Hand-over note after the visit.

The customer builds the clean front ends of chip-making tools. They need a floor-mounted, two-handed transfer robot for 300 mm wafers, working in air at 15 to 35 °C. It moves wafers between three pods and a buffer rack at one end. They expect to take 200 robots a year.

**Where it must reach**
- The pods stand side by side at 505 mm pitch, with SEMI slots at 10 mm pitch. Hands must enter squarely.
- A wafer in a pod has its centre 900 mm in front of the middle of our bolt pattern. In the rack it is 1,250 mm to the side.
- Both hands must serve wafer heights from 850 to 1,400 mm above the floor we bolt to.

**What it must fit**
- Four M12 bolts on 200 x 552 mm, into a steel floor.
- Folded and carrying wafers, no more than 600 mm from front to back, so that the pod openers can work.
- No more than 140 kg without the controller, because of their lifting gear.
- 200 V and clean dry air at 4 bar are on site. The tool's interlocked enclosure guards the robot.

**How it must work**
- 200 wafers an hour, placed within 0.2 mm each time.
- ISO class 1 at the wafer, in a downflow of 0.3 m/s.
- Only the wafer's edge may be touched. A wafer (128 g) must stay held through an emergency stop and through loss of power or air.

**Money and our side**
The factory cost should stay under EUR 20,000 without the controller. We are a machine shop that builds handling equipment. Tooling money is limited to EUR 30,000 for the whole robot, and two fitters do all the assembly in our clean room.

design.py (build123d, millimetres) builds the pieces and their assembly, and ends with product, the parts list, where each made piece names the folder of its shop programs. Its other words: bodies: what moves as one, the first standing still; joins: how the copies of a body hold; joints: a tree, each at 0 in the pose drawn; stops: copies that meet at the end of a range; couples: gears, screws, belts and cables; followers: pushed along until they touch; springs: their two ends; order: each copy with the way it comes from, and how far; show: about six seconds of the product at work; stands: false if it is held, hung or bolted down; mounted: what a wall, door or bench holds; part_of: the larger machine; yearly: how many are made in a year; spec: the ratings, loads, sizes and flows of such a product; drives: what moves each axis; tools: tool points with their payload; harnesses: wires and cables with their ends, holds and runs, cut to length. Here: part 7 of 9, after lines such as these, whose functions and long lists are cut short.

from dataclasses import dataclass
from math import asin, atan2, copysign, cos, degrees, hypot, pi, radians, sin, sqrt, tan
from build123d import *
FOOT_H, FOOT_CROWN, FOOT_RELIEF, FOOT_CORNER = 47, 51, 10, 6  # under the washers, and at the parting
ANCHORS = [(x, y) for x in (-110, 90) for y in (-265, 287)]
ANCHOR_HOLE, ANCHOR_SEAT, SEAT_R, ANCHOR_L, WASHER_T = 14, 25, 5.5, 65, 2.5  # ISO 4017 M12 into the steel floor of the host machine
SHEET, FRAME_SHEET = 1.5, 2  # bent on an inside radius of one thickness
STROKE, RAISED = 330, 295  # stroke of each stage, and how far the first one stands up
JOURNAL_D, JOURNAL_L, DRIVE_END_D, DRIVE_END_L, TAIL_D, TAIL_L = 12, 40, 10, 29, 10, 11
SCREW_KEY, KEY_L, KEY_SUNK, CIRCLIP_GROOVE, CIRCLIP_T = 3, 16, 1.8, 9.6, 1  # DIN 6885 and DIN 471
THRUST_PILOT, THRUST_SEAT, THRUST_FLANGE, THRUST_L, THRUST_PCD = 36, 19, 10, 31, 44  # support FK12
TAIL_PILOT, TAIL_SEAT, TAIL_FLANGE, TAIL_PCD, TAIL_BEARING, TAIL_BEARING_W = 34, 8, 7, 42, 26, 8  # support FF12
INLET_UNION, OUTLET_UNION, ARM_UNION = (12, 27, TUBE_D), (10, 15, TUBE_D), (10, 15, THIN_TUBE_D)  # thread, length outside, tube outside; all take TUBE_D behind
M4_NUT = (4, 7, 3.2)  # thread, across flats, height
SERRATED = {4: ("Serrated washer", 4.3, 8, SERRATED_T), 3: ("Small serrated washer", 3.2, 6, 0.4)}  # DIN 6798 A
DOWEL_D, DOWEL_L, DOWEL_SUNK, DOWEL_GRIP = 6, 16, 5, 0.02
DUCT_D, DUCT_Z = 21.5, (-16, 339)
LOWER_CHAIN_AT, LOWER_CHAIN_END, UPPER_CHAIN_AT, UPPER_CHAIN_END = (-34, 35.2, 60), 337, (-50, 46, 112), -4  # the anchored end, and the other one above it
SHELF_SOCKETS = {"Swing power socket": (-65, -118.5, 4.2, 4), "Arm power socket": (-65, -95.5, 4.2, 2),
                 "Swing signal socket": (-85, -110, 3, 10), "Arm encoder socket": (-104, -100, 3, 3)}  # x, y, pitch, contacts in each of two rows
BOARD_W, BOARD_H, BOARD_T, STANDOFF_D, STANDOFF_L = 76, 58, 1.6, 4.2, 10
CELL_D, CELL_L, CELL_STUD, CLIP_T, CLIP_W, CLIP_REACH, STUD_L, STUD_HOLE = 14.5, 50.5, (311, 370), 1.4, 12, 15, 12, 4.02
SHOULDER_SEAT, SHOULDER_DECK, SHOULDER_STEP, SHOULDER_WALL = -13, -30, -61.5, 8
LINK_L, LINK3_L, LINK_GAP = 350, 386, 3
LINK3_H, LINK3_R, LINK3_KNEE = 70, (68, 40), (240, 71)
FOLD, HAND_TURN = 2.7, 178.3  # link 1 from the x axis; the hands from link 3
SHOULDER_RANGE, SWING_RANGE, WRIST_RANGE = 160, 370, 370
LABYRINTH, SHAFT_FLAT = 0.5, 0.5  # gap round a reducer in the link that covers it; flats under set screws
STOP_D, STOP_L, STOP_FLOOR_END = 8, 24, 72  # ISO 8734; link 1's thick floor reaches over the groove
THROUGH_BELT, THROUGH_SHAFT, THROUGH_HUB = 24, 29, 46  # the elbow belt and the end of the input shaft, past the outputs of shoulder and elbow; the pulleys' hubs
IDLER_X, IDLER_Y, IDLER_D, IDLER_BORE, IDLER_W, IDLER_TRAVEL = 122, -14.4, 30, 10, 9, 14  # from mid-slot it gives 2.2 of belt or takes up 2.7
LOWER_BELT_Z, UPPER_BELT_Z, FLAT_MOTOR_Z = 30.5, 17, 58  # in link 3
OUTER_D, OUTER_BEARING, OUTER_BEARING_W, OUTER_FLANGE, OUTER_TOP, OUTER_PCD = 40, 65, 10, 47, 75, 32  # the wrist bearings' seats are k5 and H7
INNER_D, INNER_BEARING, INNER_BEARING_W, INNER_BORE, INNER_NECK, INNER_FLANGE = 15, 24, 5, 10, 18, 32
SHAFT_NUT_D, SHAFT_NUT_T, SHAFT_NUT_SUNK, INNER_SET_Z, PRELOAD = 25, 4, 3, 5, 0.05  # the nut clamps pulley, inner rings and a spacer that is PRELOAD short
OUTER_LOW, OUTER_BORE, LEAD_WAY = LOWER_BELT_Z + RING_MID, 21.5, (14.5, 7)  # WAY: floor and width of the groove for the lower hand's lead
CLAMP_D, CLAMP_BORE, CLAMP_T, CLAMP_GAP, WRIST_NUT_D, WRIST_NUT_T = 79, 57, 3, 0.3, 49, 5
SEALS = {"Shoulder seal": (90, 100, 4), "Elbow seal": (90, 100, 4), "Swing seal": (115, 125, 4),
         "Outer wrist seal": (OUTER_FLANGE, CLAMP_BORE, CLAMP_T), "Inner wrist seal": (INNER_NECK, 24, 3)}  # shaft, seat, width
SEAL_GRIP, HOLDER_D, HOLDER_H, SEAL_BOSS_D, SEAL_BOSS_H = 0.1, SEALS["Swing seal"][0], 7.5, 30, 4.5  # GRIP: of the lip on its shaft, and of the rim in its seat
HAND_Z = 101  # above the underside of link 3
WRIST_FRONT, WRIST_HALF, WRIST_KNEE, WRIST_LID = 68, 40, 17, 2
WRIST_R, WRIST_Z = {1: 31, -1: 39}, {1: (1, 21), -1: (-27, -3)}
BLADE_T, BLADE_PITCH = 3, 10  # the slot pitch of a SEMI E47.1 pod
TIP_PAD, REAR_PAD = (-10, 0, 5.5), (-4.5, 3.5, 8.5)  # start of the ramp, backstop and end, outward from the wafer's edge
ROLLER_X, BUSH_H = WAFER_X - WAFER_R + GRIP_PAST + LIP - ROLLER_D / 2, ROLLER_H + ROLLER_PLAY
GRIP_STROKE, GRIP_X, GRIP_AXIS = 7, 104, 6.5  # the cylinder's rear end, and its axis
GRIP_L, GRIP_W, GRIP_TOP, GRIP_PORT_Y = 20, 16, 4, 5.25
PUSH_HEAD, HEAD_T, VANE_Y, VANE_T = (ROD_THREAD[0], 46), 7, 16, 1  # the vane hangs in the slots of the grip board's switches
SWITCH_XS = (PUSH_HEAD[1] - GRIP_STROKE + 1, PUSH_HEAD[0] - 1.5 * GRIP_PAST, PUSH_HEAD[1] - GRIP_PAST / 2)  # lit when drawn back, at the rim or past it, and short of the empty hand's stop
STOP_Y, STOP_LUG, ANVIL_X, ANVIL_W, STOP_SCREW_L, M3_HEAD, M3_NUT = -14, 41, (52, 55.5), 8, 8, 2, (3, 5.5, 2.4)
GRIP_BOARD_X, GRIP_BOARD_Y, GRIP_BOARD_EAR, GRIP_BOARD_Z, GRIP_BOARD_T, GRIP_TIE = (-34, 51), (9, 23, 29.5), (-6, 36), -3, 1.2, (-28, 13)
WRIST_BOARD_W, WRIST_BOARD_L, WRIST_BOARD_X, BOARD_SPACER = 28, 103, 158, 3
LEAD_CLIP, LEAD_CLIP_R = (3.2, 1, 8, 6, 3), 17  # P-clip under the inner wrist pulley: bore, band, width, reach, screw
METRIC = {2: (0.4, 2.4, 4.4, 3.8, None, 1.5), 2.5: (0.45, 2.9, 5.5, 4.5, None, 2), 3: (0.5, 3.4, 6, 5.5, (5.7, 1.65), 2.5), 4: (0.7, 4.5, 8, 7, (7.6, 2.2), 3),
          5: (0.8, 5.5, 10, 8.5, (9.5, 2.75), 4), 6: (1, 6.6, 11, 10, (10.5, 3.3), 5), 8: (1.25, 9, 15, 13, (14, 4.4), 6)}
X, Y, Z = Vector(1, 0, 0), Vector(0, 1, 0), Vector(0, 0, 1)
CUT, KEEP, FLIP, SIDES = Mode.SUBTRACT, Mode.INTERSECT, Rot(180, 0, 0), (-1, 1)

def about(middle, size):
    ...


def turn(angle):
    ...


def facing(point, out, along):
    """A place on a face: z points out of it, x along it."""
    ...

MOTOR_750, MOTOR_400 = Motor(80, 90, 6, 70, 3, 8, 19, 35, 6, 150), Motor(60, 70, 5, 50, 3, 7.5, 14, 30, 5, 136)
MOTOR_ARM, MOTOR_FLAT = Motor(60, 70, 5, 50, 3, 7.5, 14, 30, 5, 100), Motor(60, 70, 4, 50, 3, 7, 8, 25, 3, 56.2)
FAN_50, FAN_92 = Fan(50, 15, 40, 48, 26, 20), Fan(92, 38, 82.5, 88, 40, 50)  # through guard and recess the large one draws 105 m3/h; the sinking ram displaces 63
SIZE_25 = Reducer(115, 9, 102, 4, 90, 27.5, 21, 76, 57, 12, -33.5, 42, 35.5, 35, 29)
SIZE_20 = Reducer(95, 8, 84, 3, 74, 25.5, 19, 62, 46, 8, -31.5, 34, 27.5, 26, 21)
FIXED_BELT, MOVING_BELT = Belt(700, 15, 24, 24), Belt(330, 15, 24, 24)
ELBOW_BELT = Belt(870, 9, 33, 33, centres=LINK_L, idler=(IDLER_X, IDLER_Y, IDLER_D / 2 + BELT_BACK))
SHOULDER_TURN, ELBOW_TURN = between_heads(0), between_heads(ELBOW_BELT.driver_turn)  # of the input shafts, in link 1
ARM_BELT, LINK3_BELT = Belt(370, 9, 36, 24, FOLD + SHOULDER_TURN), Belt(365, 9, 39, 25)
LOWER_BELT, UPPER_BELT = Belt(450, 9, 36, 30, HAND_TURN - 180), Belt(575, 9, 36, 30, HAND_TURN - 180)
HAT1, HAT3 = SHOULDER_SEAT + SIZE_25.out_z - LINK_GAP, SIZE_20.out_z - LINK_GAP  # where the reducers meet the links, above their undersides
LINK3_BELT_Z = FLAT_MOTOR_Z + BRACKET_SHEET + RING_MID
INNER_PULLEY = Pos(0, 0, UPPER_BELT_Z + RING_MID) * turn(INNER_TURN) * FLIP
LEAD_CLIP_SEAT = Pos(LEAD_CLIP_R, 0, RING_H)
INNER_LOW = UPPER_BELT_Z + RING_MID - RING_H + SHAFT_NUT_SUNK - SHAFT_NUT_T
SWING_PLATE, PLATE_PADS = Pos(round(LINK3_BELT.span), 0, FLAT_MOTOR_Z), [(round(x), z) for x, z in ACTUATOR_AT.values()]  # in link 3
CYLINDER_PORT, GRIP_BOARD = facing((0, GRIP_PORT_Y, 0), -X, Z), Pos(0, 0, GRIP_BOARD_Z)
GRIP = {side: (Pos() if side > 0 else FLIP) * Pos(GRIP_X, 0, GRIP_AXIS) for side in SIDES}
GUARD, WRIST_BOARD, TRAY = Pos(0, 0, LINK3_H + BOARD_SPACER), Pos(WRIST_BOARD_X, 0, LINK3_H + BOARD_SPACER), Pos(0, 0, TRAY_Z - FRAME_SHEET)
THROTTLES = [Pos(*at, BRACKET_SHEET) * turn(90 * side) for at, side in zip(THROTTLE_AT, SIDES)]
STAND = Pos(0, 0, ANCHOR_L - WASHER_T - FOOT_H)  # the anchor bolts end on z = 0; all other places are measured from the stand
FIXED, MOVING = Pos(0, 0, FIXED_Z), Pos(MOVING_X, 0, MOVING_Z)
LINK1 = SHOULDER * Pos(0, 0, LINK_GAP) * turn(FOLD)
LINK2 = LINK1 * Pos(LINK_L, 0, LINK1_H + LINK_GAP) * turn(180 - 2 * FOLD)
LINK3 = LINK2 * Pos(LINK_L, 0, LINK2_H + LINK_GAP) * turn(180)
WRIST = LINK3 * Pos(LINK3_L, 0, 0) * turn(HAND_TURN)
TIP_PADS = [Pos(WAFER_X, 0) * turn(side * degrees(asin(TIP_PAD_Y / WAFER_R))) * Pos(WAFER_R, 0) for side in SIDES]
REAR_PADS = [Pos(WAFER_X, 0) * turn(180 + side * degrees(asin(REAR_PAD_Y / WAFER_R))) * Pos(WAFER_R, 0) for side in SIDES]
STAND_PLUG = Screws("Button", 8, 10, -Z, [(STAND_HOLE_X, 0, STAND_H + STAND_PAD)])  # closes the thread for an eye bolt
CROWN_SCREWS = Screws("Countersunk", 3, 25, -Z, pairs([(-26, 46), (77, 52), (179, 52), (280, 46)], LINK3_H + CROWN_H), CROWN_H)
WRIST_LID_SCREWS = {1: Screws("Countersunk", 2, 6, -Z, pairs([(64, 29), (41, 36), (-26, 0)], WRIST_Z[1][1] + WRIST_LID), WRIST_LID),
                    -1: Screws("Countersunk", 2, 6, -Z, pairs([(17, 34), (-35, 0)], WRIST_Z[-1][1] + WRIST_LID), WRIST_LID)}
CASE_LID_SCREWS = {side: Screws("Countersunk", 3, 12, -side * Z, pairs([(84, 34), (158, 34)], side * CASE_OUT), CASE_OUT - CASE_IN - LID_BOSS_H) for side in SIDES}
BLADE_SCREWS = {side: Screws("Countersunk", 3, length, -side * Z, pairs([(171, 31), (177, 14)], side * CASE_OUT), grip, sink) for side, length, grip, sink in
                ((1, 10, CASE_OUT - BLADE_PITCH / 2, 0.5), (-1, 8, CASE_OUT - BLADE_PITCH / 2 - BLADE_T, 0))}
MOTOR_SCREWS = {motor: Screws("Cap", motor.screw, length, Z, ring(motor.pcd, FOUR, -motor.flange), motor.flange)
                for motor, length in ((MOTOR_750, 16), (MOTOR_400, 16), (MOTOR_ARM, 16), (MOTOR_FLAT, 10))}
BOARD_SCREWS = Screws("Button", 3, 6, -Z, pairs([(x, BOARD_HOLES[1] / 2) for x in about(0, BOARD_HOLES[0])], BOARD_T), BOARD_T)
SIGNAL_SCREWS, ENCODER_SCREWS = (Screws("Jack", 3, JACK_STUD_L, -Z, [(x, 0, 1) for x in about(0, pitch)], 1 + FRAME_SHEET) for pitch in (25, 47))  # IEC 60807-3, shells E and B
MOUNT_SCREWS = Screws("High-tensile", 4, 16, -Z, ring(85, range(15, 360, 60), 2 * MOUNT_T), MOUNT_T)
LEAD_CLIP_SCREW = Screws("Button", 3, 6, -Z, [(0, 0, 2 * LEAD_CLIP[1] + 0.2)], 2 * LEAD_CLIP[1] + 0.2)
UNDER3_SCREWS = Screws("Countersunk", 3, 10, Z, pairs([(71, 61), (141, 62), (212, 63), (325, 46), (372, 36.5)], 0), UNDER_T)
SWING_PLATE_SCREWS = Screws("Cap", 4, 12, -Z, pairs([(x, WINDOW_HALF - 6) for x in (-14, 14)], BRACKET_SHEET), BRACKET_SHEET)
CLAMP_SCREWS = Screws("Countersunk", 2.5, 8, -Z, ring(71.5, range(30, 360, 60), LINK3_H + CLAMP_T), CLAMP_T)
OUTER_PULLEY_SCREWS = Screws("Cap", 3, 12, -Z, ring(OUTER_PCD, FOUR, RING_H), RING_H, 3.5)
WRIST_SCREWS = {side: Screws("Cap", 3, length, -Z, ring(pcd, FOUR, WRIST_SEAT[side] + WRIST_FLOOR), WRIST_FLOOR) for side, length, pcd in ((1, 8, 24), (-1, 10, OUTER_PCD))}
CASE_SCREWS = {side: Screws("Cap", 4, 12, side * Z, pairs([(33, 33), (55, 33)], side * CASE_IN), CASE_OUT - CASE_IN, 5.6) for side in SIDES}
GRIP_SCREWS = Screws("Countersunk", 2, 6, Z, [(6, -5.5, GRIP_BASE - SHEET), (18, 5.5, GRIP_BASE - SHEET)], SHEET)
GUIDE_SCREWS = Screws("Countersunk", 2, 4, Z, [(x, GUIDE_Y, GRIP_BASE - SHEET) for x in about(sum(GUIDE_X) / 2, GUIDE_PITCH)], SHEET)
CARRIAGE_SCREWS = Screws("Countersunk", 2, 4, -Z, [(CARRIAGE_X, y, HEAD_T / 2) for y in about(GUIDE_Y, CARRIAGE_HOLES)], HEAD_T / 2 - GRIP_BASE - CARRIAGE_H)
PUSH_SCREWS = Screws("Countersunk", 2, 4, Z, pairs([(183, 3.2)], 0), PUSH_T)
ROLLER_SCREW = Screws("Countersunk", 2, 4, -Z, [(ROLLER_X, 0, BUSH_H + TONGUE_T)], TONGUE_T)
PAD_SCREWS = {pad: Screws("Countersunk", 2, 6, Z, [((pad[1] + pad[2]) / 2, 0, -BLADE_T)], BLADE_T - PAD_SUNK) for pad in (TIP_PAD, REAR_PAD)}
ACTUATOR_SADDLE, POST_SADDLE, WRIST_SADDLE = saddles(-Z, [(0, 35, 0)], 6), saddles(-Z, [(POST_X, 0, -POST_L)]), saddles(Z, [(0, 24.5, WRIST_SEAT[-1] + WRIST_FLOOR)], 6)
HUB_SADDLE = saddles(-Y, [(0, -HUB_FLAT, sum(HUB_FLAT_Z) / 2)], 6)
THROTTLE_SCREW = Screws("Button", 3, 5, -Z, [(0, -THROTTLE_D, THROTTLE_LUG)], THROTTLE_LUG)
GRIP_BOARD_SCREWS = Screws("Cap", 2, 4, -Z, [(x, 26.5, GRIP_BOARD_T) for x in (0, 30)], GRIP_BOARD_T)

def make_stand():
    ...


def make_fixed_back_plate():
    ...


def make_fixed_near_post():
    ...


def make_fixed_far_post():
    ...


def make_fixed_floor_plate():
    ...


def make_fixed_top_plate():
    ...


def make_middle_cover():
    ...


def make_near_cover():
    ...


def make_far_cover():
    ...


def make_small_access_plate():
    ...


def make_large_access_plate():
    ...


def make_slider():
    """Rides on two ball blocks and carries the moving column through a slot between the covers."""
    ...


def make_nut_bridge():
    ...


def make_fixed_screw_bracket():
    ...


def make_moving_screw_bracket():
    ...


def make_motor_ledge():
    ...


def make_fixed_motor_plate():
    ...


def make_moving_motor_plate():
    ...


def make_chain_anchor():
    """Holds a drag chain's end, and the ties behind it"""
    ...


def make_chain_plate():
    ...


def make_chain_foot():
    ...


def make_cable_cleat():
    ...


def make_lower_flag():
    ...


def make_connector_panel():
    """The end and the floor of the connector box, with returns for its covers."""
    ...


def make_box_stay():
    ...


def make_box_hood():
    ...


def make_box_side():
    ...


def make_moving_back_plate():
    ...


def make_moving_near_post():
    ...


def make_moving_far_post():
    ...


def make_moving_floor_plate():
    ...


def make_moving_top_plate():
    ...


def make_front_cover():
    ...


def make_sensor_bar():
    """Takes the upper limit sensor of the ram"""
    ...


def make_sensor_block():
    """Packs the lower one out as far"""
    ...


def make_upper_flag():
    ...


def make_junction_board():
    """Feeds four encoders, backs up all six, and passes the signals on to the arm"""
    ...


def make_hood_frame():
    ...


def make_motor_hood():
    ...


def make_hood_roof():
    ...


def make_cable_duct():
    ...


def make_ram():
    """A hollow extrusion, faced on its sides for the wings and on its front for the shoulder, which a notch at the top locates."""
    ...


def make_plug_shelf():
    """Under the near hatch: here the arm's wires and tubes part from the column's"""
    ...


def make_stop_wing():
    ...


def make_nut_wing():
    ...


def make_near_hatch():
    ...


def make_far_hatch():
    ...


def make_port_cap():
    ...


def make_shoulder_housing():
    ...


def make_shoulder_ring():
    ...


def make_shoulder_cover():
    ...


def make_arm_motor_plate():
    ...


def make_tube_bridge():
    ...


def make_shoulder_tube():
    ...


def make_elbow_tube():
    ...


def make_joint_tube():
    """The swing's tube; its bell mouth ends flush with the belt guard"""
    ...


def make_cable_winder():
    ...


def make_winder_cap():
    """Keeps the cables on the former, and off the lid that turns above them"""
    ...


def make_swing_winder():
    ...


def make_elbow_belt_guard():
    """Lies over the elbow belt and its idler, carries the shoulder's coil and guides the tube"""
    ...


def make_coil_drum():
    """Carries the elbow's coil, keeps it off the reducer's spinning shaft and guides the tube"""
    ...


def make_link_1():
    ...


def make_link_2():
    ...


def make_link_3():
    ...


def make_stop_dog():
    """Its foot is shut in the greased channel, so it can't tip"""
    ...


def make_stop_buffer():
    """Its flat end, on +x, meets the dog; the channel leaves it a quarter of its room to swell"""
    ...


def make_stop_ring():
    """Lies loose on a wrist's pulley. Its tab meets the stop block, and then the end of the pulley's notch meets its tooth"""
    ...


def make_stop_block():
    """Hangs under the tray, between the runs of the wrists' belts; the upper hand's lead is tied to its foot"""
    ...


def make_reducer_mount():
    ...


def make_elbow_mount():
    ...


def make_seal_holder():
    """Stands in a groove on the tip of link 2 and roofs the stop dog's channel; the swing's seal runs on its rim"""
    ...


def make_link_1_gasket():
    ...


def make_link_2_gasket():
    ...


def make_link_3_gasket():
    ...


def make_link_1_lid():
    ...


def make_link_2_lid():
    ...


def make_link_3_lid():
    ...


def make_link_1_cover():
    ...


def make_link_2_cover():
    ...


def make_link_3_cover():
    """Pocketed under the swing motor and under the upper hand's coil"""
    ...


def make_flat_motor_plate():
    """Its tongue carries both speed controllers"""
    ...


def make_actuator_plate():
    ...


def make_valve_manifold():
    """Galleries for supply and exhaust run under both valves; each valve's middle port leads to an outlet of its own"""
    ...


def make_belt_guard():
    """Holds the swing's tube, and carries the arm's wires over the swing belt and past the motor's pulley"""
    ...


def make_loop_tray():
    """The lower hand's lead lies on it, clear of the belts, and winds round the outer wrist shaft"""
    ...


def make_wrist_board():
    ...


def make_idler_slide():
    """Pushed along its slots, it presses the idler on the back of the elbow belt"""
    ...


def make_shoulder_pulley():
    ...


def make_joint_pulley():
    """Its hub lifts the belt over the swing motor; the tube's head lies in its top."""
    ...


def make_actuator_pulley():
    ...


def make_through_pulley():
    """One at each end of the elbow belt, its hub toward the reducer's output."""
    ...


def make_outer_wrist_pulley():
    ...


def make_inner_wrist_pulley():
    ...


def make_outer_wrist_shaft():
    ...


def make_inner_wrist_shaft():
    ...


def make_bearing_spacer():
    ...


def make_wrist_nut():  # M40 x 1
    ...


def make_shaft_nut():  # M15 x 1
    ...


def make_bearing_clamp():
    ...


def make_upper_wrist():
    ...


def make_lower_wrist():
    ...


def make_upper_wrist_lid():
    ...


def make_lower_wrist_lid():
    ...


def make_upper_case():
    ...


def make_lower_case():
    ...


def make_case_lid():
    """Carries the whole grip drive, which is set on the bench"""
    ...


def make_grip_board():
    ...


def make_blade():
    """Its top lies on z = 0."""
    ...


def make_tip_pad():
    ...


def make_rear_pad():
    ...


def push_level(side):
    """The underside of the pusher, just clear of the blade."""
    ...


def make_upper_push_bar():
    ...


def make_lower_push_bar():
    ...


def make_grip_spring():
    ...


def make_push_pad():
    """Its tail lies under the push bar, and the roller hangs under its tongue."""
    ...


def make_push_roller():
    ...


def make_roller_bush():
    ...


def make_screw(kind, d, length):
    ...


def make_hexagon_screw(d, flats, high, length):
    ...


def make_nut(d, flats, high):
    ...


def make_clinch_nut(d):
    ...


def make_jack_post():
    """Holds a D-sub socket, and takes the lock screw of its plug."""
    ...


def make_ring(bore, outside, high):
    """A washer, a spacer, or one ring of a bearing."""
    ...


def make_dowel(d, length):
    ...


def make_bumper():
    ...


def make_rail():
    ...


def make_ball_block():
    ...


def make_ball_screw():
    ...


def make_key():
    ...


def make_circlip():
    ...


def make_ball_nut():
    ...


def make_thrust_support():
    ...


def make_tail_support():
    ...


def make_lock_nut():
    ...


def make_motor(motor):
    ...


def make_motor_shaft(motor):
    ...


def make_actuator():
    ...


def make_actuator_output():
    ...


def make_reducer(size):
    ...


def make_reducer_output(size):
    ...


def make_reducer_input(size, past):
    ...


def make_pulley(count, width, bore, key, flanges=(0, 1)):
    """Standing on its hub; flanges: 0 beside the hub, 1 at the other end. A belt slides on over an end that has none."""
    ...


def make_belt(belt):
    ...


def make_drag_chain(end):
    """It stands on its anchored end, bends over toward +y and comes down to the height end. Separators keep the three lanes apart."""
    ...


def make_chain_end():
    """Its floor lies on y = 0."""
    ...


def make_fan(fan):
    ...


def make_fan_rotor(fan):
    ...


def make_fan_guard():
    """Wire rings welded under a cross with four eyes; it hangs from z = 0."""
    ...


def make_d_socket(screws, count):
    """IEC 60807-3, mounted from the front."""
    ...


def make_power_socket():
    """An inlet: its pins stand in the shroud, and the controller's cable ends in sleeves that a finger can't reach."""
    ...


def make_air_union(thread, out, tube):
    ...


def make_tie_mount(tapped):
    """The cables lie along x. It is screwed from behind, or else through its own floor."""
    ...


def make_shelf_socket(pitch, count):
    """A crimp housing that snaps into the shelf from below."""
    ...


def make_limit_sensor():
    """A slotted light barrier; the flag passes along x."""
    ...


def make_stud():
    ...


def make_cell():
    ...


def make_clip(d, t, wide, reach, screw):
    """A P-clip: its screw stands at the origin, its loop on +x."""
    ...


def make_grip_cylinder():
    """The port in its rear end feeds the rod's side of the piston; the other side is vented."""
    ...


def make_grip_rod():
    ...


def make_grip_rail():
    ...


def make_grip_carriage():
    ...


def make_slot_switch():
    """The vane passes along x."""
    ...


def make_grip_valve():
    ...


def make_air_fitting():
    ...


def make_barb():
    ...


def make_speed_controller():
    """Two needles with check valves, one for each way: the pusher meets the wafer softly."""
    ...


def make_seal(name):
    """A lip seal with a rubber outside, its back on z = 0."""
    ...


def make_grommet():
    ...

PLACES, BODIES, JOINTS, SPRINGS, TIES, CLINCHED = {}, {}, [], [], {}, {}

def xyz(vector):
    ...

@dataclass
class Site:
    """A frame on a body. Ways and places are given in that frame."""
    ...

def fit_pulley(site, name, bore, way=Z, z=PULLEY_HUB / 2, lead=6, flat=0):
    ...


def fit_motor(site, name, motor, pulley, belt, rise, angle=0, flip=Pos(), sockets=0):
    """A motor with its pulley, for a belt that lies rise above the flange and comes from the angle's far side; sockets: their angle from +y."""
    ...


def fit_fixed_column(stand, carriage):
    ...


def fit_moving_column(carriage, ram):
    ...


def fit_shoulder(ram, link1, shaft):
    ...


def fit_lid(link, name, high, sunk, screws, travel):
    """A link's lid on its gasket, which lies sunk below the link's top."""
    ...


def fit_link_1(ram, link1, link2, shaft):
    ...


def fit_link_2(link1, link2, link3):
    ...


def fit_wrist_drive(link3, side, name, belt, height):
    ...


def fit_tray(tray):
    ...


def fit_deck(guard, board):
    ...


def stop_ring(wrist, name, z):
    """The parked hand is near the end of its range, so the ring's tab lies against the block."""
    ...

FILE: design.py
def fit_link_3(link3, lower, upper):
    """lower and upper are the wrist frames of the two hands."""
    tip, race, hand = link3 * Pos(LINK3_L, 0), Pos(0, 0, LINK3_H - OUTER_BEARING_W), lower * Pos(0, 0, HAND_Z)
    shaft = lower.put("Outer wrist shaft") + tip.step([(tip * race).copy("Wrist bearing outer ring"), (lower * race).copy("Wrist bearing inner ring")], -Z, 50)
    shaft += (lower * race * Pos(0, 0, -WRIST_NUT_T)).put("Wrist nut", -Z, 40) + lower.ties("hub", HUB_SADDLE, X)
    below, above = (tip.step([(lower * Pos(0, 0, z)).copy("Shaft bearing outer ring"), (upper * Pos(0, 0, z)).copy("Shaft bearing inner ring")], way, 20)
                    for z, way in ((OUTER_LOW, -Z), (OUTER_TOP - INNER_BEARING_W, Z)))
    shaft += below + upper.put("Bearing spacer", Z, 40) + above
    link = link3.put("Link 3") + link3.put("Swing seal", -Z, 10) + tip.group("wrist shaft", shaft, Z, 50) + (tip * Pos(0, 0, LINK3_H)).put("Bearing clamp", Z, 20) + tip.screws(CLAMP_SCREWS)
    link += (tip * Pos(0, 0, LINK3_H + CLAMP_T) * FLIP).put("Outer wrist seal", -Z, 10)
    link += hand.put("Lower wrist", Z, 20) + hand.screws(WRIST_SCREWS[-1]) + hand.ties("wrist", WRIST_SADDLE, X) + fit_tray(link3 * TRAY)
    lid = hand * Pos(0, 0, WRIST_Z[-1][1] + WRIST_LID)
    sealed = lid.put("Lower wrist lid") + (lid * Pos(0, 0, SEALS["Inner wrist seal"][2] - SEAL_BOSS_H) * FLIP).put("Inner wrist seal", Z, 10)
    link += lid.group("lid with seal", sealed, Z, 20) + hand.screws(WRIST_LID_SCREWS[-1]) + upper.put("Inner wrist shaft", Z, 110)
    pulley = lower * Pos(0, 0, OUTER_LOW) * FLIP
    link += stop_ring(lower, "lower", LOWER_BELT_Z).put("Stop ring", -Z, 50) + pulley.put("Outer wrist pulley", Z, 50) + pulley.screws(OUTER_PULLEY_SCREWS)
    link += fit_wrist_drive(link3, -1, "Lower", LOWER_BELT, LOWER_BELT_Z) + stop_ring(upper, "upper", UPPER_BELT_Z).put("Stop ring", -Z, 50)
    on_shaft, *locked = fit_pulley(upper * INNER_PULLEY, "Inner wrist pulley", INNER_D, z=INNER_SET_Z, lead=18, flat=SHAFT_FLAT)
    link += [on_shaft, *(upper * Pos(0, 0, INNER_LOW)).put("Shaft nut", -Z, 20), *locked] + fit_wrist_drive(link3, 1, "Upper", UPPER_BELT, UPPER_BELT_Z)
    link += (upper * INNER_PULLEY * LEAD_CLIP_SEAT).screwed("Lead clip", LEAD_CLIP_SCREW) + link3.put("Link 3 cover", -Z, 20) + link3.screws(UNDER3_SCREWS)
    motor = link3 * Pos(LINK3_BELT.span, 0, FLAT_MOTOR_Z)
    drive = fit_motor(motor, "Swing motor", MOTOR_FLAT, "Swing motor pulley", LINK3_BELT, LINK3_BELT_Z - FLAT_MOTOR_Z, flip=FLIP)
    drive += motor.screwed("Flat motor plate", MOTOR_SCREWS[MOTOR_FLAT], 40) + [step for at in THROTTLES for step in (motor * at).screwed("Speed controller", THROTTLE_SCREW)]
    return (link3.group("third link", link, Z, 80) + link3.screws(MOUNT_SCREWS, Pos(0, 0, HAT3))
            + link3.group("swing drive", drive, Z, 80) + (link3 * Pos(0, 0, LINK3_BELT_Z)).belt("Swing belt") + link3.screws(SWING_PLATE_SCREWS, SWING_PLATE)
            + link3.bond("Link 3") + fit_deck(link3 * GUARD, link3 * WRIST_BOARD) + fit_lid(link3, "Link 3", LINK3_H, 0, CROWN_SCREWS, 50))


def fit_grip_drive(hand, side, name):
    """The spring grips and the air lets go, so a wafer stays held when air or power fails."""
    lid = hand * GRIP[side]
    pusher = lid.joint("slide", f"{name.lower()} grip", f"{name.lower()} pusher", (-GRIP_STROKE, 0), X)
    bar, spring = pusher * GRIP[side].inverse() * Pos(0, 0, push_level(side)), (lid * facing((GRIP_L, 0, 0), X, Y)).copy("Grip spring")
    nut, screw = (pusher * facing((x, STOP_Y, 0), X, Y) for x in (PUSH_HEAD[1], ANVIL_X[0] - M3_HEAD))
    SPRINGS.append({"copy": spring, "from": [lid.body, lid.point(GRIP_L, 0, 0)], "to": [pusher.body, lid.point(PUSH_HEAD[0], 0, 0)]})
    drive = lid.step([lid.copy("Grip cylinder"), pusher.copy("Grip rod")]) + (lid * CYLINDER_PORT).put("Barb", Z, 10) + lid.step([spring], X, 25)
    nose = bar * Pos(ROLLER_X, 0)
    pad = bar.put("Push pad") + nose.rotor(f"{name.lower()} roller").put("Push roller", -Z, 10) + nose.put("Roller bush", -Z, 10) + bar.screws(ROLLER_SCREW)
    drive += bar.put(f"{name} push bar", X, 20) + bar.group(f"{name.lower()} nose", pad, -Z, 20) + bar.screws(PUSH_SCREWS)
    drive += screw.group(f"{name.lower()} stop screw", screw.put("Stop screw") + nut.put("Nut M3", -Z, 12), Z, 12)
    steps = lid.put("Case lid") + lid.step([lid.copy("Grip rail"), pusher.copy("Grip carriage")], Z, 10) + lid.screws(GUIDE_SCREWS)
    board = lid * GRIP_BOARD
    switches = board.put("Grip board") + board.put("Slot switch", Z, 5, [Pos(x, VANE_Y, GRIP_BOARD_T) for x in SWITCH_XS])
    steps += board.group(f"{name.lower()} grip board", switches, Z, 20) + board.screws(GRIP_BOARD_SCREWS)
    steps += lid.group(f"{name.lower()} pusher", drive, Z, 20) + lid.screws(GRIP_SCREWS) + pusher.screws(CARRIAGE_SCREWS)
    return lid.group(f"{name.lower()} grip drive", steps, -Z, 30) + hand.screws(CASE_LID_SCREWS[side])


def fit_gripper(hand, side, name):
    """Case, grip drive and blade of one hand."""
    blade, inside, drive = hand * Pos(0, 0, side * BLADE_PITCH / 2), -side * Z, fit_grip_drive(hand, side, name)
    fork = blade.put("Blade") + blade.put("Tip pad", Z, 10, TIP_PADS) + blade.screws(PAD_SCREWS[TIP_PAD], *TIP_PADS)
    fork += blade.put("Rear pad", Z, 10, REAR_PADS) + blade.screws(PAD_SCREWS[REAR_PAD], *REAR_PADS)
    fork = hand.group(f"{name.lower()} fork", fork, inside, 30) + hand.screws(BLADE_SCREWS[side])
    steps = hand.put(f"{name} case") + (drive + fork if side > 0 else fork + drive)
    return hand.group(f"{name.lower()} gripper", steps, inside, 40) + hand.screws(CASE_SCREWS[side])


def fit_hands(lower, upper):
    steps = fit_gripper(lower, -1, "Lower") + upper.group("upper wrist", upper.put("Upper wrist") + fit_gripper(upper, 1, "Upper"), Z, 30) + upper.screws(WRIST_SCREWS[1])
    return steps + (upper * Pos(0, 0, WRIST_Z[1][1] + WRIST_LID)).put("Upper wrist lid", Z, 20) + upper.screws(WRIST_LID_SCREWS[1])


def fit_robot():
    stand = Site("stand", STAND)
    carriage = stand.joint("slide", "lower lift", "moving column", (-RAISED, STROKE - RAISED))
    ram = (carriage * MOVING).joint("slide", "upper lift", "ram", (0, STROKE))
    link1 = Site(ram.body, STAND * LINK1).joint("hinge", "shoulder", "link 1", about(-FOLD, SHOULDER_RANGE))
    link2 = Site(link1.body, STAND * LINK2).joint("hinge", "elbow", "link 2", about(2 * FOLD, 2 * SHOULDER_RANGE))
    link3 = Site(link2.body, STAND * LINK3).joint("hinge", "swing", "link 3", about(180, SWING_RANGE))
    lower, upper = (Site(link3.body, STAND * WRIST).joint("hinge", f"{name} wrist", f"{name} hand", about(-HAND_TURN, WRIST_RANGE)) for name in ("lower", "upper"))
    steps = stand.put("Stand") + stand.put("Anchor washer", Z, 20, [Pos(*at, FOOT_H) for at in ANCHORS])
    steps += stand.put("Anchor bolt", Z, ANCHOR_L + 5, [Pos(*at, FOOT_H + WASHER_T) for at in ANCHORS]) + stand.screws(STAND_PLUG)
    shaft = (link1 * Pos(0, 0, SHOULDER_SEAT - LINK_GAP)).rotor("shoulder input") * turn(SHOULDER_TURN)
    steps += fit_fixed_column(stand, carriage) + fit_moving_column(carriage, ram) + fit_shoulder(ram, link1, shaft)
    return steps + fit_link_1(ram, link1, link2, shaft) + fit_link_2(link1, link2, link3) + fit_link_3(link3, lower, upper) + fit_hands(lower * Pos(0, 0, HAND_Z), upper * Pos(0, 0, HAND_Z))


ORDER = fit_robot()


def placed(name, piece):
    return [at * piece for at in PLACES[name]]


if __name__ == "__main__":
    assembly = Compound(children=[
        *placed("Stand", make_stand()),  # Stand
        *placed("Anchor washer", make_ring(13, 24, WASHER_T)),  # Anchor washer
        *placed("Anchor bolt", make_hexagon_screw(12, 18, 7.5, ANCHOR_L)),  # Anchor bolt
        *placed("Fixed back plate", make_fixed_back_plate()),  # Fixed back plate
        *placed("Rail", make_rail()),  # Rail
        *placed("Ball block", make_ball_block()),  # Ball block
        *placed("Slider", make_slider()),  # Slider
        *placed("Nut bridge", make_nut_bridge()),  # Nut bridge
        *placed("Bumper", make_bumper()),  # Bumper
        *placed("Fixed screw bracket", make_fixed_screw_bracket()),  # Fixed screw bracket
        *placed("Thrust support", make_thrust_support()),  # Thrust support
        *placed("Thrust support sleeve", make_ring(JOURNAL_D, 19.8, THRUST_L)),  # Thrust support sleeve
        *placed("Ball screw", make_ball_screw()),  # Ball screw
        *placed("Ball nut", make_ball_nut()),  # Ball nut
        *placed("Lock nut", make_lock_nut()),  # Lock nut
        *placed("Key", make_key()),  # Key
        *placed("Screw pulley", make_pulley(FIXED_BELT.driven, FIXED_BELT.width, DRIVE_END_D, SCREW_KEY, [0])),  # Screw pulley
        *placed("Tail bearing", make_ring(TAIL_D, TAIL_BEARING, TAIL_BEARING_W)),  # Tail bearing
        *placed("Circlip", make_circlip()),  # Circlip
        *placed("Fixed near post", make_fixed_near_post()),  # Fixed near post
        *placed("Fixed far post", make_fixed_far_post()),  # Fixed far post
        *placed("Fixed floor plate", make_fixed_floor_plate()),  # Fixed floor plate
        *placed("Tail support", make_tail_support()),  # Tail support
        *placed("Chain foot", make_chain_foot()),  # Chain foot
        *placed("Column fan", make_fan(FAN_92)),  # Column fan
        *placed("Column fan rotor", make_fan_rotor(FAN_92)),  # Column fan rotor
        *placed("Fan guard", make_fan_guard()),  # Fan guard
        *placed("Chain anchor", make_chain_anchor()),  # Chain anchor
        *placed("Chain plate", make_chain_plate()),  # Chain plate
        *placed("Lower drag chain", make_drag_chain(LOWER_CHAIN_END)),  # Lower drag chain
        *placed("Chain end bracket", make_chain_end()),  # Chain end bracket
        *placed("Cable cleat", make_cable_cleat()),  # Cable cleat
        *placed("Tie saddle", make_tie_mount(False)),  # Tie saddle
        *placed("Limit sensor", make_limit_sensor()),  # Limit sensor
        *placed("Lower flag", make_lower_flag()),  # Lower flag
        *placed("Lower lift motor", make_motor(MOTOR_750)),  # Lower lift motor
        *placed("Lower lift motor shaft", make_motor_shaft(MOTOR_750)),  # Lower lift motor shaft
        *placed("Lower motor pulley", make_pulley(FIXED_BELT.driver, FIXED_BELT.width, MOTOR_750.shaft, MOTOR_750.key)),  # Lower motor pulley
        *placed("Fixed motor plate", make_fixed_motor_plate()),  # Fixed motor plate
        *placed("Motor ledge", make_motor_ledge()),  # Motor ledge
        *placed("Lower lift belt", make_belt(FIXED_BELT)),  # Lower lift belt
        *placed("Fixed top plate", make_fixed_top_plate()),  # Fixed top plate
        *placed("Middle cover", make_middle_cover()),  # Middle cover
        *placed("Near cover", make_near_cover()),  # Near cover
        *placed("Far cover", make_far_cover()),  # Far cover

        *placed("Small access plate", make_small_access_plate()),  # Small access plate
        *placed("Connector panel", make_connector_panel()),  # Connector panel
        *placed("Box stay", make_box_stay()),  # Box stay
        *placed("Fan", make_fan(FAN_50)),  # Fan
        *placed("Fan rotor", make_fan_rotor(FAN_50)),  # Fan rotor
        *placed("Clinch nut M3", make_clinch_nut(3)),  # Clinch nut M3
        *placed("Clinch nut M4", make_clinch_nut(4)),  # Clinch nut M4
        *placed("Jack post", make_jack_post()),  # Jack post
        *placed("Serrated washer", make_ring(*SERRATED[4][1:])),  # Serrated washer
        *placed("Small serrated washer", make_ring(*SERRATED[3][1:])),  # Small serrated washer
        *placed("Nut M4", make_nut(*M4_NUT)),  # Nut M4
        *placed("Signal socket", make_d_socket(SIGNAL_SCREWS, 15)),  # Signal socket
        *placed("Encoder socket", make_d_socket(ENCODER_SCREWS, 44)),  # Encoder socket
        *placed("Power socket", make_power_socket()),  # Power socket
        *placed("Air inlet", make_air_union(*INLET_UNION)),  # Air inlet
        *placed("Air inlet nut", make_nut(12, 18, 6)),  # Air inlet nut
        *placed("Air outlet", make_air_union(*OUTLET_UNION)),  # Air outlet
        *placed("Air outlet nut", make_nut(10, 16, 5)),  # Air outlet nut
        *placed("Box hood", make_box_hood()),  # Box hood
        *placed("Cable tie mount", make_tie_mount(True)),  # Cable tie mount
        *placed("Box side", make_box_side()),  # Box side
        *placed("Moving back plate", make_moving_back_plate()),  # Moving back plate
        *placed("Moving near post", make_moving_near_post()),  # Moving near post
        *placed("Moving far post", make_moving_far_post()),  # Moving far post
        *placed("Dowel", make_dowel(DOWEL_D, DOWEL_L)),  # Dowel
        *placed("Sensor bar", make_sensor_bar()),  # Sensor bar
        *placed("Sensor block", make_sensor_block()),  # Sensor block
        *placed("Ram", make_ram()),  # Ram
        *placed("Stop wing", make_stop_wing()),  # Stop wing
        *placed("Nut wing", make_nut_wing()),  # Nut wing
        *placed("Moving floor plate", make_moving_floor_plate()),  # Moving floor plate
        *placed("Upper drag chain", make_drag_chain(UPPER_CHAIN_END)),  # Upper drag chain
        *placed("Upper flag", make_upper_flag()),  # Upper flag
        *placed("Plug shelf", make_plug_shelf()),  # Plug shelf
        *placed("Arm air union", make_air_union(*ARM_UNION)),  # Arm air union
        *placed("Swing power socket", make_shelf_socket(*SHELF_SOCKETS["Swing power socket"][2:])),  # Swing power socket
        *placed("Arm power socket", make_shelf_socket(*SHELF_SOCKETS["Arm power socket"][2:])),  # Arm power socket
        *placed("Swing signal socket", make_shelf_socket(*SHELF_SOCKETS["Swing signal socket"][2:])),  # Swing signal socket
        *placed("Arm encoder socket", make_shelf_socket(*SHELF_SOCKETS["Arm encoder socket"][2:])),  # Arm encoder socket
        *placed("Moving screw bracket", make_moving_screw_bracket()),  # Moving screw bracket
        *placed("Hood frame", make_hood_frame()),  # Hood frame
        *placed("Standoff", make_ring(BOARD_SCREWS.d, STANDOFF_D, STANDOFF_L)),  # Standoff
        *placed("Stud", make_stud()),  # Stud
        *placed("Junction board", make_junction_board()),  # Junction board
        *placed("Cell clip", make_clip(CELL_D, CLIP_T, CLIP_W, CLIP_REACH, 4)),  # Cell clip
        *placed("Encoder cell", make_cell()),  # Encoder cell
        *placed("Upper lift motor", make_motor(MOTOR_400)),  # Upper lift motor
        *placed("Upper lift motor shaft", make_motor_shaft(MOTOR_400)),  # Upper lift motor shaft
        *placed("Upper motor pulley", make_pulley(MOVING_BELT.driver, MOVING_BELT.width, MOTOR_400.shaft, MOTOR_400.key)),  # Upper motor pulley
        *placed("Moving motor plate", make_moving_motor_plate()),  # Moving motor plate
        *placed("Upper lift belt", make_belt(MOVING_BELT)),  # Upper lift belt
        *placed("Moving top plate", make_moving_top_plate()),  # Moving top plate
        *placed("Hood roof", make_hood_roof()),  # Hood roof
        *placed("Duct spacer", make_ring(4.3, 8, DUCT_D - SHEET)),  # Duct spacer
        *placed("Cable duct", make_cable_duct()),  # Cable duct
        *placed("Motor hood", make_motor_hood()),  # Motor hood
        *placed("Front cover", make_front_cover()),  # Front cover
        *placed("Large access plate", make_large_access_plate()),  # Large access plate
        *placed("Shoulder reducer", make_reducer(SIZE_25)),  # Shoulder reducer
        *placed("Shoulder reducer output", make_reducer_output(SIZE_25)),  # Shoulder reducer output
        *placed("Shoulder reducer input", make_reducer_input(SIZE_25, THROUGH_SHAFT)),  # Shoulder reducer input
        *placed("Shoulder pulley", make_shoulder_pulley()),  # Shoulder pulley
        *placed("Arm motor", make_motor(MOTOR_ARM)),  # Arm motor
        *placed("Arm motor shaft", make_motor_shaft(MOTOR_ARM)),  # Arm motor shaft
        *placed("Arm motor pulley", make_pulley(ARM_BELT.driver, ARM_BELT.width, MOTOR_ARM.shaft, MOTOR_ARM.key)),  # Arm motor pulley
        *placed("Arm motor plate", make_arm_motor_plate()),  # Arm motor plate
        *placed("Shoulder housing", make_shoulder_housing()),  # Shoulder housing
        *placed("Arm belt", make_belt(ARM_BELT)),  # Arm belt
        *placed("Tube bridge", make_tube_bridge()),  # Tube bridge
        *placed("Shoulder tube", make_shoulder_tube()),  # Shoulder tube
        *placed("Shoulder cover", make_shoulder_cover()),  # Shoulder cover
        *placed("Stop pin", make_dowel(STOP_D, STOP_L)),  # Stop pin
        *placed("Shoulder ring", make_shoulder_ring()),  # Shoulder ring
        *placed("Near hatch", make_near_hatch()),  # Near hatch
        *placed("Far hatch", make_far_hatch()),  # Far hatch
        *placed("Port cap", make_port_cap()),  # Port cap
        *placed("Elbow reducer", make_reducer(SIZE_25)),  # Elbow reducer
        *placed("Elbow reducer output", make_reducer_output(SIZE_25)),  # Elbow reducer output
        *placed("Elbow reducer input", make_reducer_input(SIZE_25, THROUGH_SHAFT)),  # Elbow reducer input
        *placed("Elbow mount", make_elbow_mount()),  # Elbow mount
        *placed("Joint reducer", make_reducer(SIZE_20)),  # Joint reducer
        *placed("Joint reducer output", make_reducer_output(SIZE_20)),  # Joint reducer output
        *placed("Joint reducer input", make_reducer_input(SIZE_20, 1)),  # Joint reducer input
        *placed("Joint pulley", make_joint_pulley()),  # Joint pulley
        *placed("Link 1", make_link_1()),  # Link 1
        *placed("Shoulder seal", make_seal("Shoulder seal")),  # Shoulder seal
        *placed("Link 1 cover", make_link_1_cover()),  # Link 1 cover
        *placed("Through pulley", make_through_pulley()),  # Through pulley
        *placed("Elbow belt", make_belt(ELBOW_BELT)),  # Elbow belt
        *placed("Idler slide", make_idler_slide()),  # Idler slide
        *placed("Idler inner ring", make_ring(IDLER_BORE, 16.4, IDLER_W)),  # Idler inner ring
        *placed("Idler outer ring", make_ring(16.6, IDLER_D, IDLER_W)),  # Idler outer ring
        *placed("Idler washer", make_ring(4.3, 12, 1)),  # Idler washer
        *placed("Link 1 gasket", make_link_1_gasket()),  # Link 1 gasket
        *placed("Link 1 lid", make_link_1_lid()),  # Link 1 lid
        *placed("Reducer mount", make_reducer_mount()),  # Reducer mount
        *placed("Link 2", make_link_2()),  # Link 2
        *placed("Elbow seal", make_seal("Elbow seal")),  # Elbow seal
        *placed("Seal holder", make_seal_holder()),  # Seal holder
        *placed("Swing seal", make_seal("Swing seal")),  # Swing seal
        *placed("Joint tube", make_joint_tube()),  # Joint tube
        *placed("Cable winder", make_cable_winder()),  # Cable winder
        *placed("Winder cap", make_winder_cap()),  # Winder cap
        *placed("Swing winder", make_swing_winder()),  # Swing winder
        *placed("Elbow belt guard", make_elbow_belt_guard()),  # Elbow belt guard
        *placed("Coil drum", make_coil_drum()),  # Coil drum
        *placed("Elbow tube", make_elbow_tube()),  # Elbow tube
        *placed("Link 2 cover", make_link_2_cover()),  # Link 2 cover
        *placed("Link 2 gasket", make_link_2_gasket()),  # Link 2 gasket
        *placed("Link 2 lid", make_link_2_lid()),  # Link 2 lid
        *placed("Stop dog", make_stop_dog()),  # Stop dog
        *placed("Stop buffer", make_stop_buffer()),  # Stop buffer
        *placed("Lead clip", make_clip(*LEAD_CLIP)),  # Lead clip
        *placed("Outer wrist shaft", make_outer_wrist_shaft()),  # Outer wrist shaft
        *placed("Wrist bearing outer ring", make_ring(52.1, OUTER_BEARING, OUTER_BEARING_W)),  # Wrist bearing outer ring
        *placed("Wrist bearing inner ring", make_ring(OUTER_D, 51.9, OUTER_BEARING_W)),  # Wrist bearing inner ring
        *placed("Wrist nut", make_wrist_nut()),  # Wrist nut
        *placed("Shaft bearing outer ring", make_ring(18.1, INNER_BEARING, INNER_BEARING_W)),  # Shaft bearing outer ring
        *placed("Shaft bearing inner ring", make_ring(INNER_D, 17.9, INNER_BEARING_W)),  # Shaft bearing inner ring
        *placed("Bearing spacer", make_bearing_spacer()),  # Bearing spacer
        *placed("Link 3", make_link_3()),  # Link 3
        *placed("Bearing clamp", make_bearing_clamp()),  # Bearing clamp
        *placed("Outer wrist seal", make_seal("Outer wrist seal")),  # Outer wrist seal
        *placed("Lower wrist", make_lower_wrist()),  # Lower wrist
        *placed("Lower wrist lid", make_lower_wrist_lid()),  # Lower wrist lid
        *placed("Inner wrist seal", make_seal("Inner wrist seal")),  # Inner wrist seal
        *placed("Inner wrist shaft", make_inner_wrist_shaft()),  # Inner wrist shaft
        *placed("Outer wrist pulley", make_outer_wrist_pulley()),  # Outer wrist pulley
        *placed("Wrist actuator", make_actuator()),  # Wrist actuator
        *placed("Wrist actuator output", make_actuator_output()),  # Wrist actuator output
        *placed("Actuator plate", make_actuator_plate()),  # Actuator plate
        *placed("Actuator pulley", make_actuator_pulley()),  # Actuator pulley
        *placed("Lower wrist belt", make_belt(LOWER_BELT)),  # Lower wrist belt
        *placed("Inner wrist pulley", make_inner_wrist_pulley()),  # Inner wrist pulley
        *placed("Shaft nut", make_shaft_nut()),  # Shaft nut
        *placed("Stop ring", make_stop_ring()),  # Stop ring
        *placed("Upper wrist belt", make_belt(UPPER_BELT)),  # Upper wrist belt
        *placed("Swing motor", make_motor(MOTOR_FLAT)),  # Swing motor
        *placed("Swing motor shaft", make_motor_shaft(MOTOR_FLAT)),  # Swing motor shaft
        *placed("Swing motor pulley", make_pulley(LINK3_BELT.driver, LINK3_BELT.width, MOTOR_FLAT.shaft, MOTOR_FLAT.key, [0])),  # Swing motor pulley
        *placed("Flat motor plate", make_flat_motor_plate()),  # Flat motor plate
        *placed("Link 3 cover", make_link_3_cover()),  # Link 3 cover
        *placed("Swing belt", make_belt(LINK3_BELT)),  # Swing belt
        *placed("Link 3 gasket", make_link_3_gasket()),  # Link 3 gasket
        *placed("Link 3 lid", make_link_3_lid()),  # Link 3 lid
        *placed("Grip cylinder", make_grip_cylinder()),  # Grip cylinder
        *placed("Grip rod", make_grip_rod()),  # Grip rod
        *placed("Valve manifold", make_valve_manifold()),  # Valve manifold
        *placed("Air fitting", make_air_fitting()),  # Air fitting
        *placed("Barb", make_barb()),  # Barb
        *placed("Grip valve", make_grip_valve()),  # Grip valve
        *placed("Loop tray", make_loop_tray()),  # Loop tray
        *placed("Grommet", make_grommet()),  # Grommet
        *placed("Stop block", make_stop_block()),  # Stop block
        *placed("Belt guard", make_belt_guard()),  # Belt guard
        *placed("Speed controller", make_speed_controller()),  # Speed controller
        *placed("Board spacer", make_ring(3.2, 6, BOARD_SPACER)),  # Board spacer
        *placed("Wrist board", make_wrist_board()),  # Wrist board
        *placed("Grip board", make_grip_board()),  # Grip board
        *placed("Slot switch", make_slot_switch()),  # Slot switch
        *placed("Grip rail", make_grip_rail()),  # Grip rail
        *placed("Grip carriage", make_grip_carriage()),  # Grip carriage
        *placed("Grip spring", make_grip_spring()),  # Grip spring
        *placed("Stop screw", make_hexagon_screw(*M3_NUT[:2], M3_HEAD, STOP_SCREW_L)),  # Stop screw
        *placed("Nut M3", make_nut(*M3_NUT)),  # Nut M3
        *placed("Lower push bar", make_lower_push_bar()),  # Lower push bar
        *placed("Push pad", make_push_pad()),  # Push pad
        *placed("Push roller", make_push_roller()),  # Push roller
        *placed("Roller bush", make_roller_bush()),  # Roller bush
        *placed("Blade", make_blade()),  # Blade
        *placed("Tip pad", make_tip_pad()),  # Tip pad
        *placed("Rear pad", make_rear_pad()),  # Rear pad
        *placed("Lower case", make_lower_case()),  # Lower case
        *placed("Case lid", make_case_lid()),  # Case lid
        *placed("Upper wrist", make_upper_wrist()),  # Upper wrist
        *placed("Upper push bar", make_upper_push_bar()),  # Upper push bar
        *placed("Upper case", make_upper_case()),  # Upper case
        *placed("Upper wrist lid", make_upper_wrist_lid()),  # Upper wrist lid
        *placed("Button screw M3x5", make_screw("Button", 3, 5)),  # Button screw M3x5
        *placed("Button screw M3x6", make_screw("Button", 3, 6)),  # Button screw M3x6
        *placed("Button screw M3x8", make_screw("Button", 3, 8)),  # Button screw M3x8
        *placed("Button screw M3x10", make_screw("Button", 3, 10)),  # Button screw M3x10
        *placed("Button screw M3x16", make_screw("Button", 3, 16)),  # Button screw M3x16
        *placed("Button screw M4x6", make_screw("Button", 4, 6)),  # Button screw M4x6
        *placed("Button screw M4x8", make_screw("Button", 4, 8)),  # Button screw M4x8
        *placed("Button screw M4x10", make_screw("Button", 4, 10)),  # Button screw M4x10
        *placed("Button screw M4x30", make_screw("Button", 4, 30)),  # Button screw M4x30
        *placed("Button screw M8x10", make_screw("Button", 8, 10)),  # Button screw M8x10
        *placed("Cap screw M2x4", make_screw("Cap", 2, 4)),  # Cap screw M2x4
        *placed("Cap screw M2x12", make_screw("Cap", 2, 12)),  # Cap screw M2x12
        *placed("Cap screw M3x8", make_screw("Cap", 3, 8)),  # Cap screw M3x8
        *placed("Cap screw M3x10", make_screw("Cap", 3, 10)),  # Cap screw M3x10
        *placed("Cap screw M3x12", make_screw("Cap", 3, 12)),  # Cap screw M3x12
        *placed("Cap screw M3x20", make_screw("Cap", 3, 20)),  # Cap screw M3x20
        *placed("Cap screw M4x10", make_screw("Cap", 4, 10)),  # Cap screw M4x10
        *placed("Cap screw M4x12", make_screw("Cap", 4, 12)),  # Cap screw M4x12
        *placed("Cap screw M4x16", make_screw("Cap", 4, 16)),  # Cap screw M4x16
        *placed("Cap screw M4x20", make_screw("Cap", 4, 20)),  # Cap screw M4x20
        *placed("Cap screw M4x50", make_screw("Cap", 4, 50)),  # Cap screw M4x50
        *placed("Cap screw M5x12", make_screw("Cap", 5, 12)),  # Cap screw M5x12
        *placed("Cap screw M5x16", make_screw("Cap", 5, 16)),  # Cap screw M5x16
        *placed("Cap screw M5x20", make_screw("Cap", 5, 20)),  # Cap screw M5x20
        *placed("Cap screw M6x16", make_screw("Cap", 6, 16)),  # Cap screw M6x16
        *placed("Cap screw M6x20", make_screw("Cap", 6, 20)),  # Cap screw M6x20
        *placed("Cap screw M6x25", make_screw("Cap", 6, 25)),  # Cap screw M6x25
        *placed("Cap screw M8x30", make_screw("Cap", 8, 30)),  # Cap screw M8x30
        *placed("Cap screw M8x45", make_screw("Cap", 8, 45)),  # Cap screw M8x45
        *placed("Countersunk screw M2x4", make_screw("Countersunk", 2, 4)),  # Countersunk screw M2x4
        *placed("Countersunk screw M2x6", make_screw("Countersunk", 2, 6)),  # Countersunk screw M2x6
        *placed("Countersunk screw M2.5x8", make_screw("Countersunk", 2.5, 8)),  # Countersunk screw M2.5x8
        *placed("Countersunk screw M3x6", make_screw("Countersunk", 3, 6)),  # Countersunk screw M3x6
        *placed("Countersunk screw M3x8", make_screw("Countersunk", 3, 8)),  # Countersunk screw M3x8
        *placed("Countersunk screw M3x10", make_screw("Countersunk", 3, 10)),  # Countersunk screw M3x10
        *placed("Countersunk screw M3x12", make_screw("Countersunk", 3, 12)),  # Countersunk screw M3x12
        *placed("Countersunk screw M3x16", make_screw("Countersunk", 3, 16)),  # Countersunk screw M3x16
        *placed("Countersunk screw M3x25", make_screw("Countersunk", 3, 25)),  # Countersunk screw M3x25
        *placed("Countersunk screw M4x6", make_screw("Countersunk", 4, 6)),  # Countersunk screw M4x6
        *placed("Countersunk screw M4x8", make_screw("Countersunk", 4, 8)),  # Countersunk screw M4x8
        *placed("Countersunk screw M4x10", make_screw("Countersunk", 4, 10)),  # Countersunk screw M4x10
        *placed("Countersunk screw M4x16", make_screw("Countersunk", 4, 16)),  # Countersunk screw M4x16
        *placed("Countersunk screw M6x20", make_screw("Countersunk", 6, 20)),  # Countersunk screw M6x20
        *placed("High-tensile screw M3x16", make_screw("Cap", 3, 16)),  # High-tensile screw M3x16
        *placed("High-tensile screw M4x16", make_screw("Cap", 4, 16)),  # High-tensile screw M4x16
        *placed("High-tensile screw M5x10", make_screw("Cap", 5, 10)),  # High-tensile screw M5x10
        *placed("High-tensile screw M5x12", make_screw("Cap", 5, 12)),  # High-tensile screw M5x12
        *placed("Set screw M4x6", make_screw("Set", 4, 6)),  # Set screw M4x6
    ])

# ---- Materials and bought units
CAST, PLATE, SECTION, PANEL, STAINLESS = "aluminium A356", "aluminium 6061-T6", "aluminium 6063-T6", "aluminium 5052-H32", "stainless steel 304"
ALLOY, ACETAL, PEEK, FOAM, URETHANE = "aluminium 7075-T6", "acetal (POM)", "PEEK ESD", "foam", "rubber PU"
ANODISED, SILVER, STEEL = "aluminium", "#b9bcc2 paint", "stainless steel"
MADE = {
    (CAST, "#f2f2f0 paint"): ["Stand"],
    (PLATE, SILVER): ["Shoulder housing", "Link 1", "Link 2", "Link 3", "Shoulder cover", "Shoulder ring", "Link 1 lid", "Link 2 lid", "Link 3 lid", "Link 1 cover", "Link 2 cover", "Link 3 cover"],
    (SECTION, ANODISED): ["Fixed near post", "Fixed far post", "Moving near post", "Moving far post", "Ram"],
    (PLATE, ANODISED): ["Fixed back plate", "Fixed floor plate", "Fixed top plate", "Slider", "Nut bridge", "Fixed screw bracket", "Moving screw bracket", "Motor ledge",
                        "Fixed motor plate", "Moving motor plate", "Sensor block", "Moving back plate", "Moving floor plate", "Moving top plate", "Sensor bar", "Hood roof",
                        "Stop wing", "Nut wing", "Near hatch", "Far hatch", "Arm motor plate", "Tube bridge", "Reducer mount", "Elbow mount", "Actuator plate",
                        "Cable winder", "Swing winder", "Elbow belt guard", "Coil drum",
                        "Upper wrist", "Lower wrist", "Upper wrist lid", "Lower wrist lid", "Upper case", "Lower case", "Case lid", "Valve manifold", "Seal holder"],
    (PANEL, ANODISED): ["Middle cover", "Near cover", "Far cover", "Front cover", "Box hood", "Box side", "Motor hood", "Cable duct", "Port cap", "Loop tray"],
    (ALLOY, ANODISED): ["Blade", "Shoulder pulley", "Joint pulley", "Actuator pulley", "Through pulley", "Outer wrist pulley", "Inner wrist pulley",
                        "Idler slide", "Bearing clamp", "Stop block", "Upper push bar", "Lower push bar"],
    (STAINLESS, STEEL): ["Small access plate", "Large access plate", "Connector panel", "Box stay", "Hood frame", "Outer wrist shaft", "Inner wrist shaft", "Wrist nut",
                         "Bearing spacer", "Chain foot", "Chain anchor", "Chain plate", "Plug shelf", "Lower flag", "Upper flag", "Belt guard", "Grip spring",
                         "Roller bush", "Shaft nut", "Stop ring", "Stop dog", "Flat motor plate", "Winder cap"],
    (URETHANE, "black rubber"): ["Stop buffer"],  # 95 Shore A
    (FOAM, "black rubber"): ["Link 1 gasket", "Link 2 gasket", "Link 3 gasket"],  # closed cells, adhesive on one side
    (ACETAL, "white plastic"): ["Shoulder tube", "Elbow tube", "Joint tube", "Cable cleat"],
    ("FR4", "green plastic"): ["Junction board", "Wrist board", "Grip board"],
    (PEEK, "black plastic"): ["Tip pad", "Rear pad", "Push pad", "Push roller"],
}


def thread(male, d, pitch, span, way=Z, z=0):
    return [{"male": male, "d": d, "pitch": pitch, "from": xyz(way * span[0] + Z * z), "to": xyz(way * span[1] + Z * z)}]


def tapped(screws, depth, at=Pos()):
    ends = [[xyz((entry * Pos(0, 0, -z)).position) for z in (screws.grip, screws.grip + depth)] for entry in screws.entries(at)]
    return [{"male": False, "d": screws.d, "pitch": METRIC[screws.d][0], "from": start, "to": end} for start, end in ends]


def unit(bought, material, finish, *parts):
    """The parts (name, grams, threads) of one bought unit."""
    return {name: {"bought": bought, "material": material, "finish": finish, "grams": grams, **({"threads": threads[0]} if threads else {})} for name, grams, *threads in parts}


def motor_unit(name, bought, grams, *threads):
    return {**unit(bought, "aluminium", "black paint", (name, grams[0], *threads)), **unit(bought, "steel", "steel", (name + " shaft", grams[1]))}
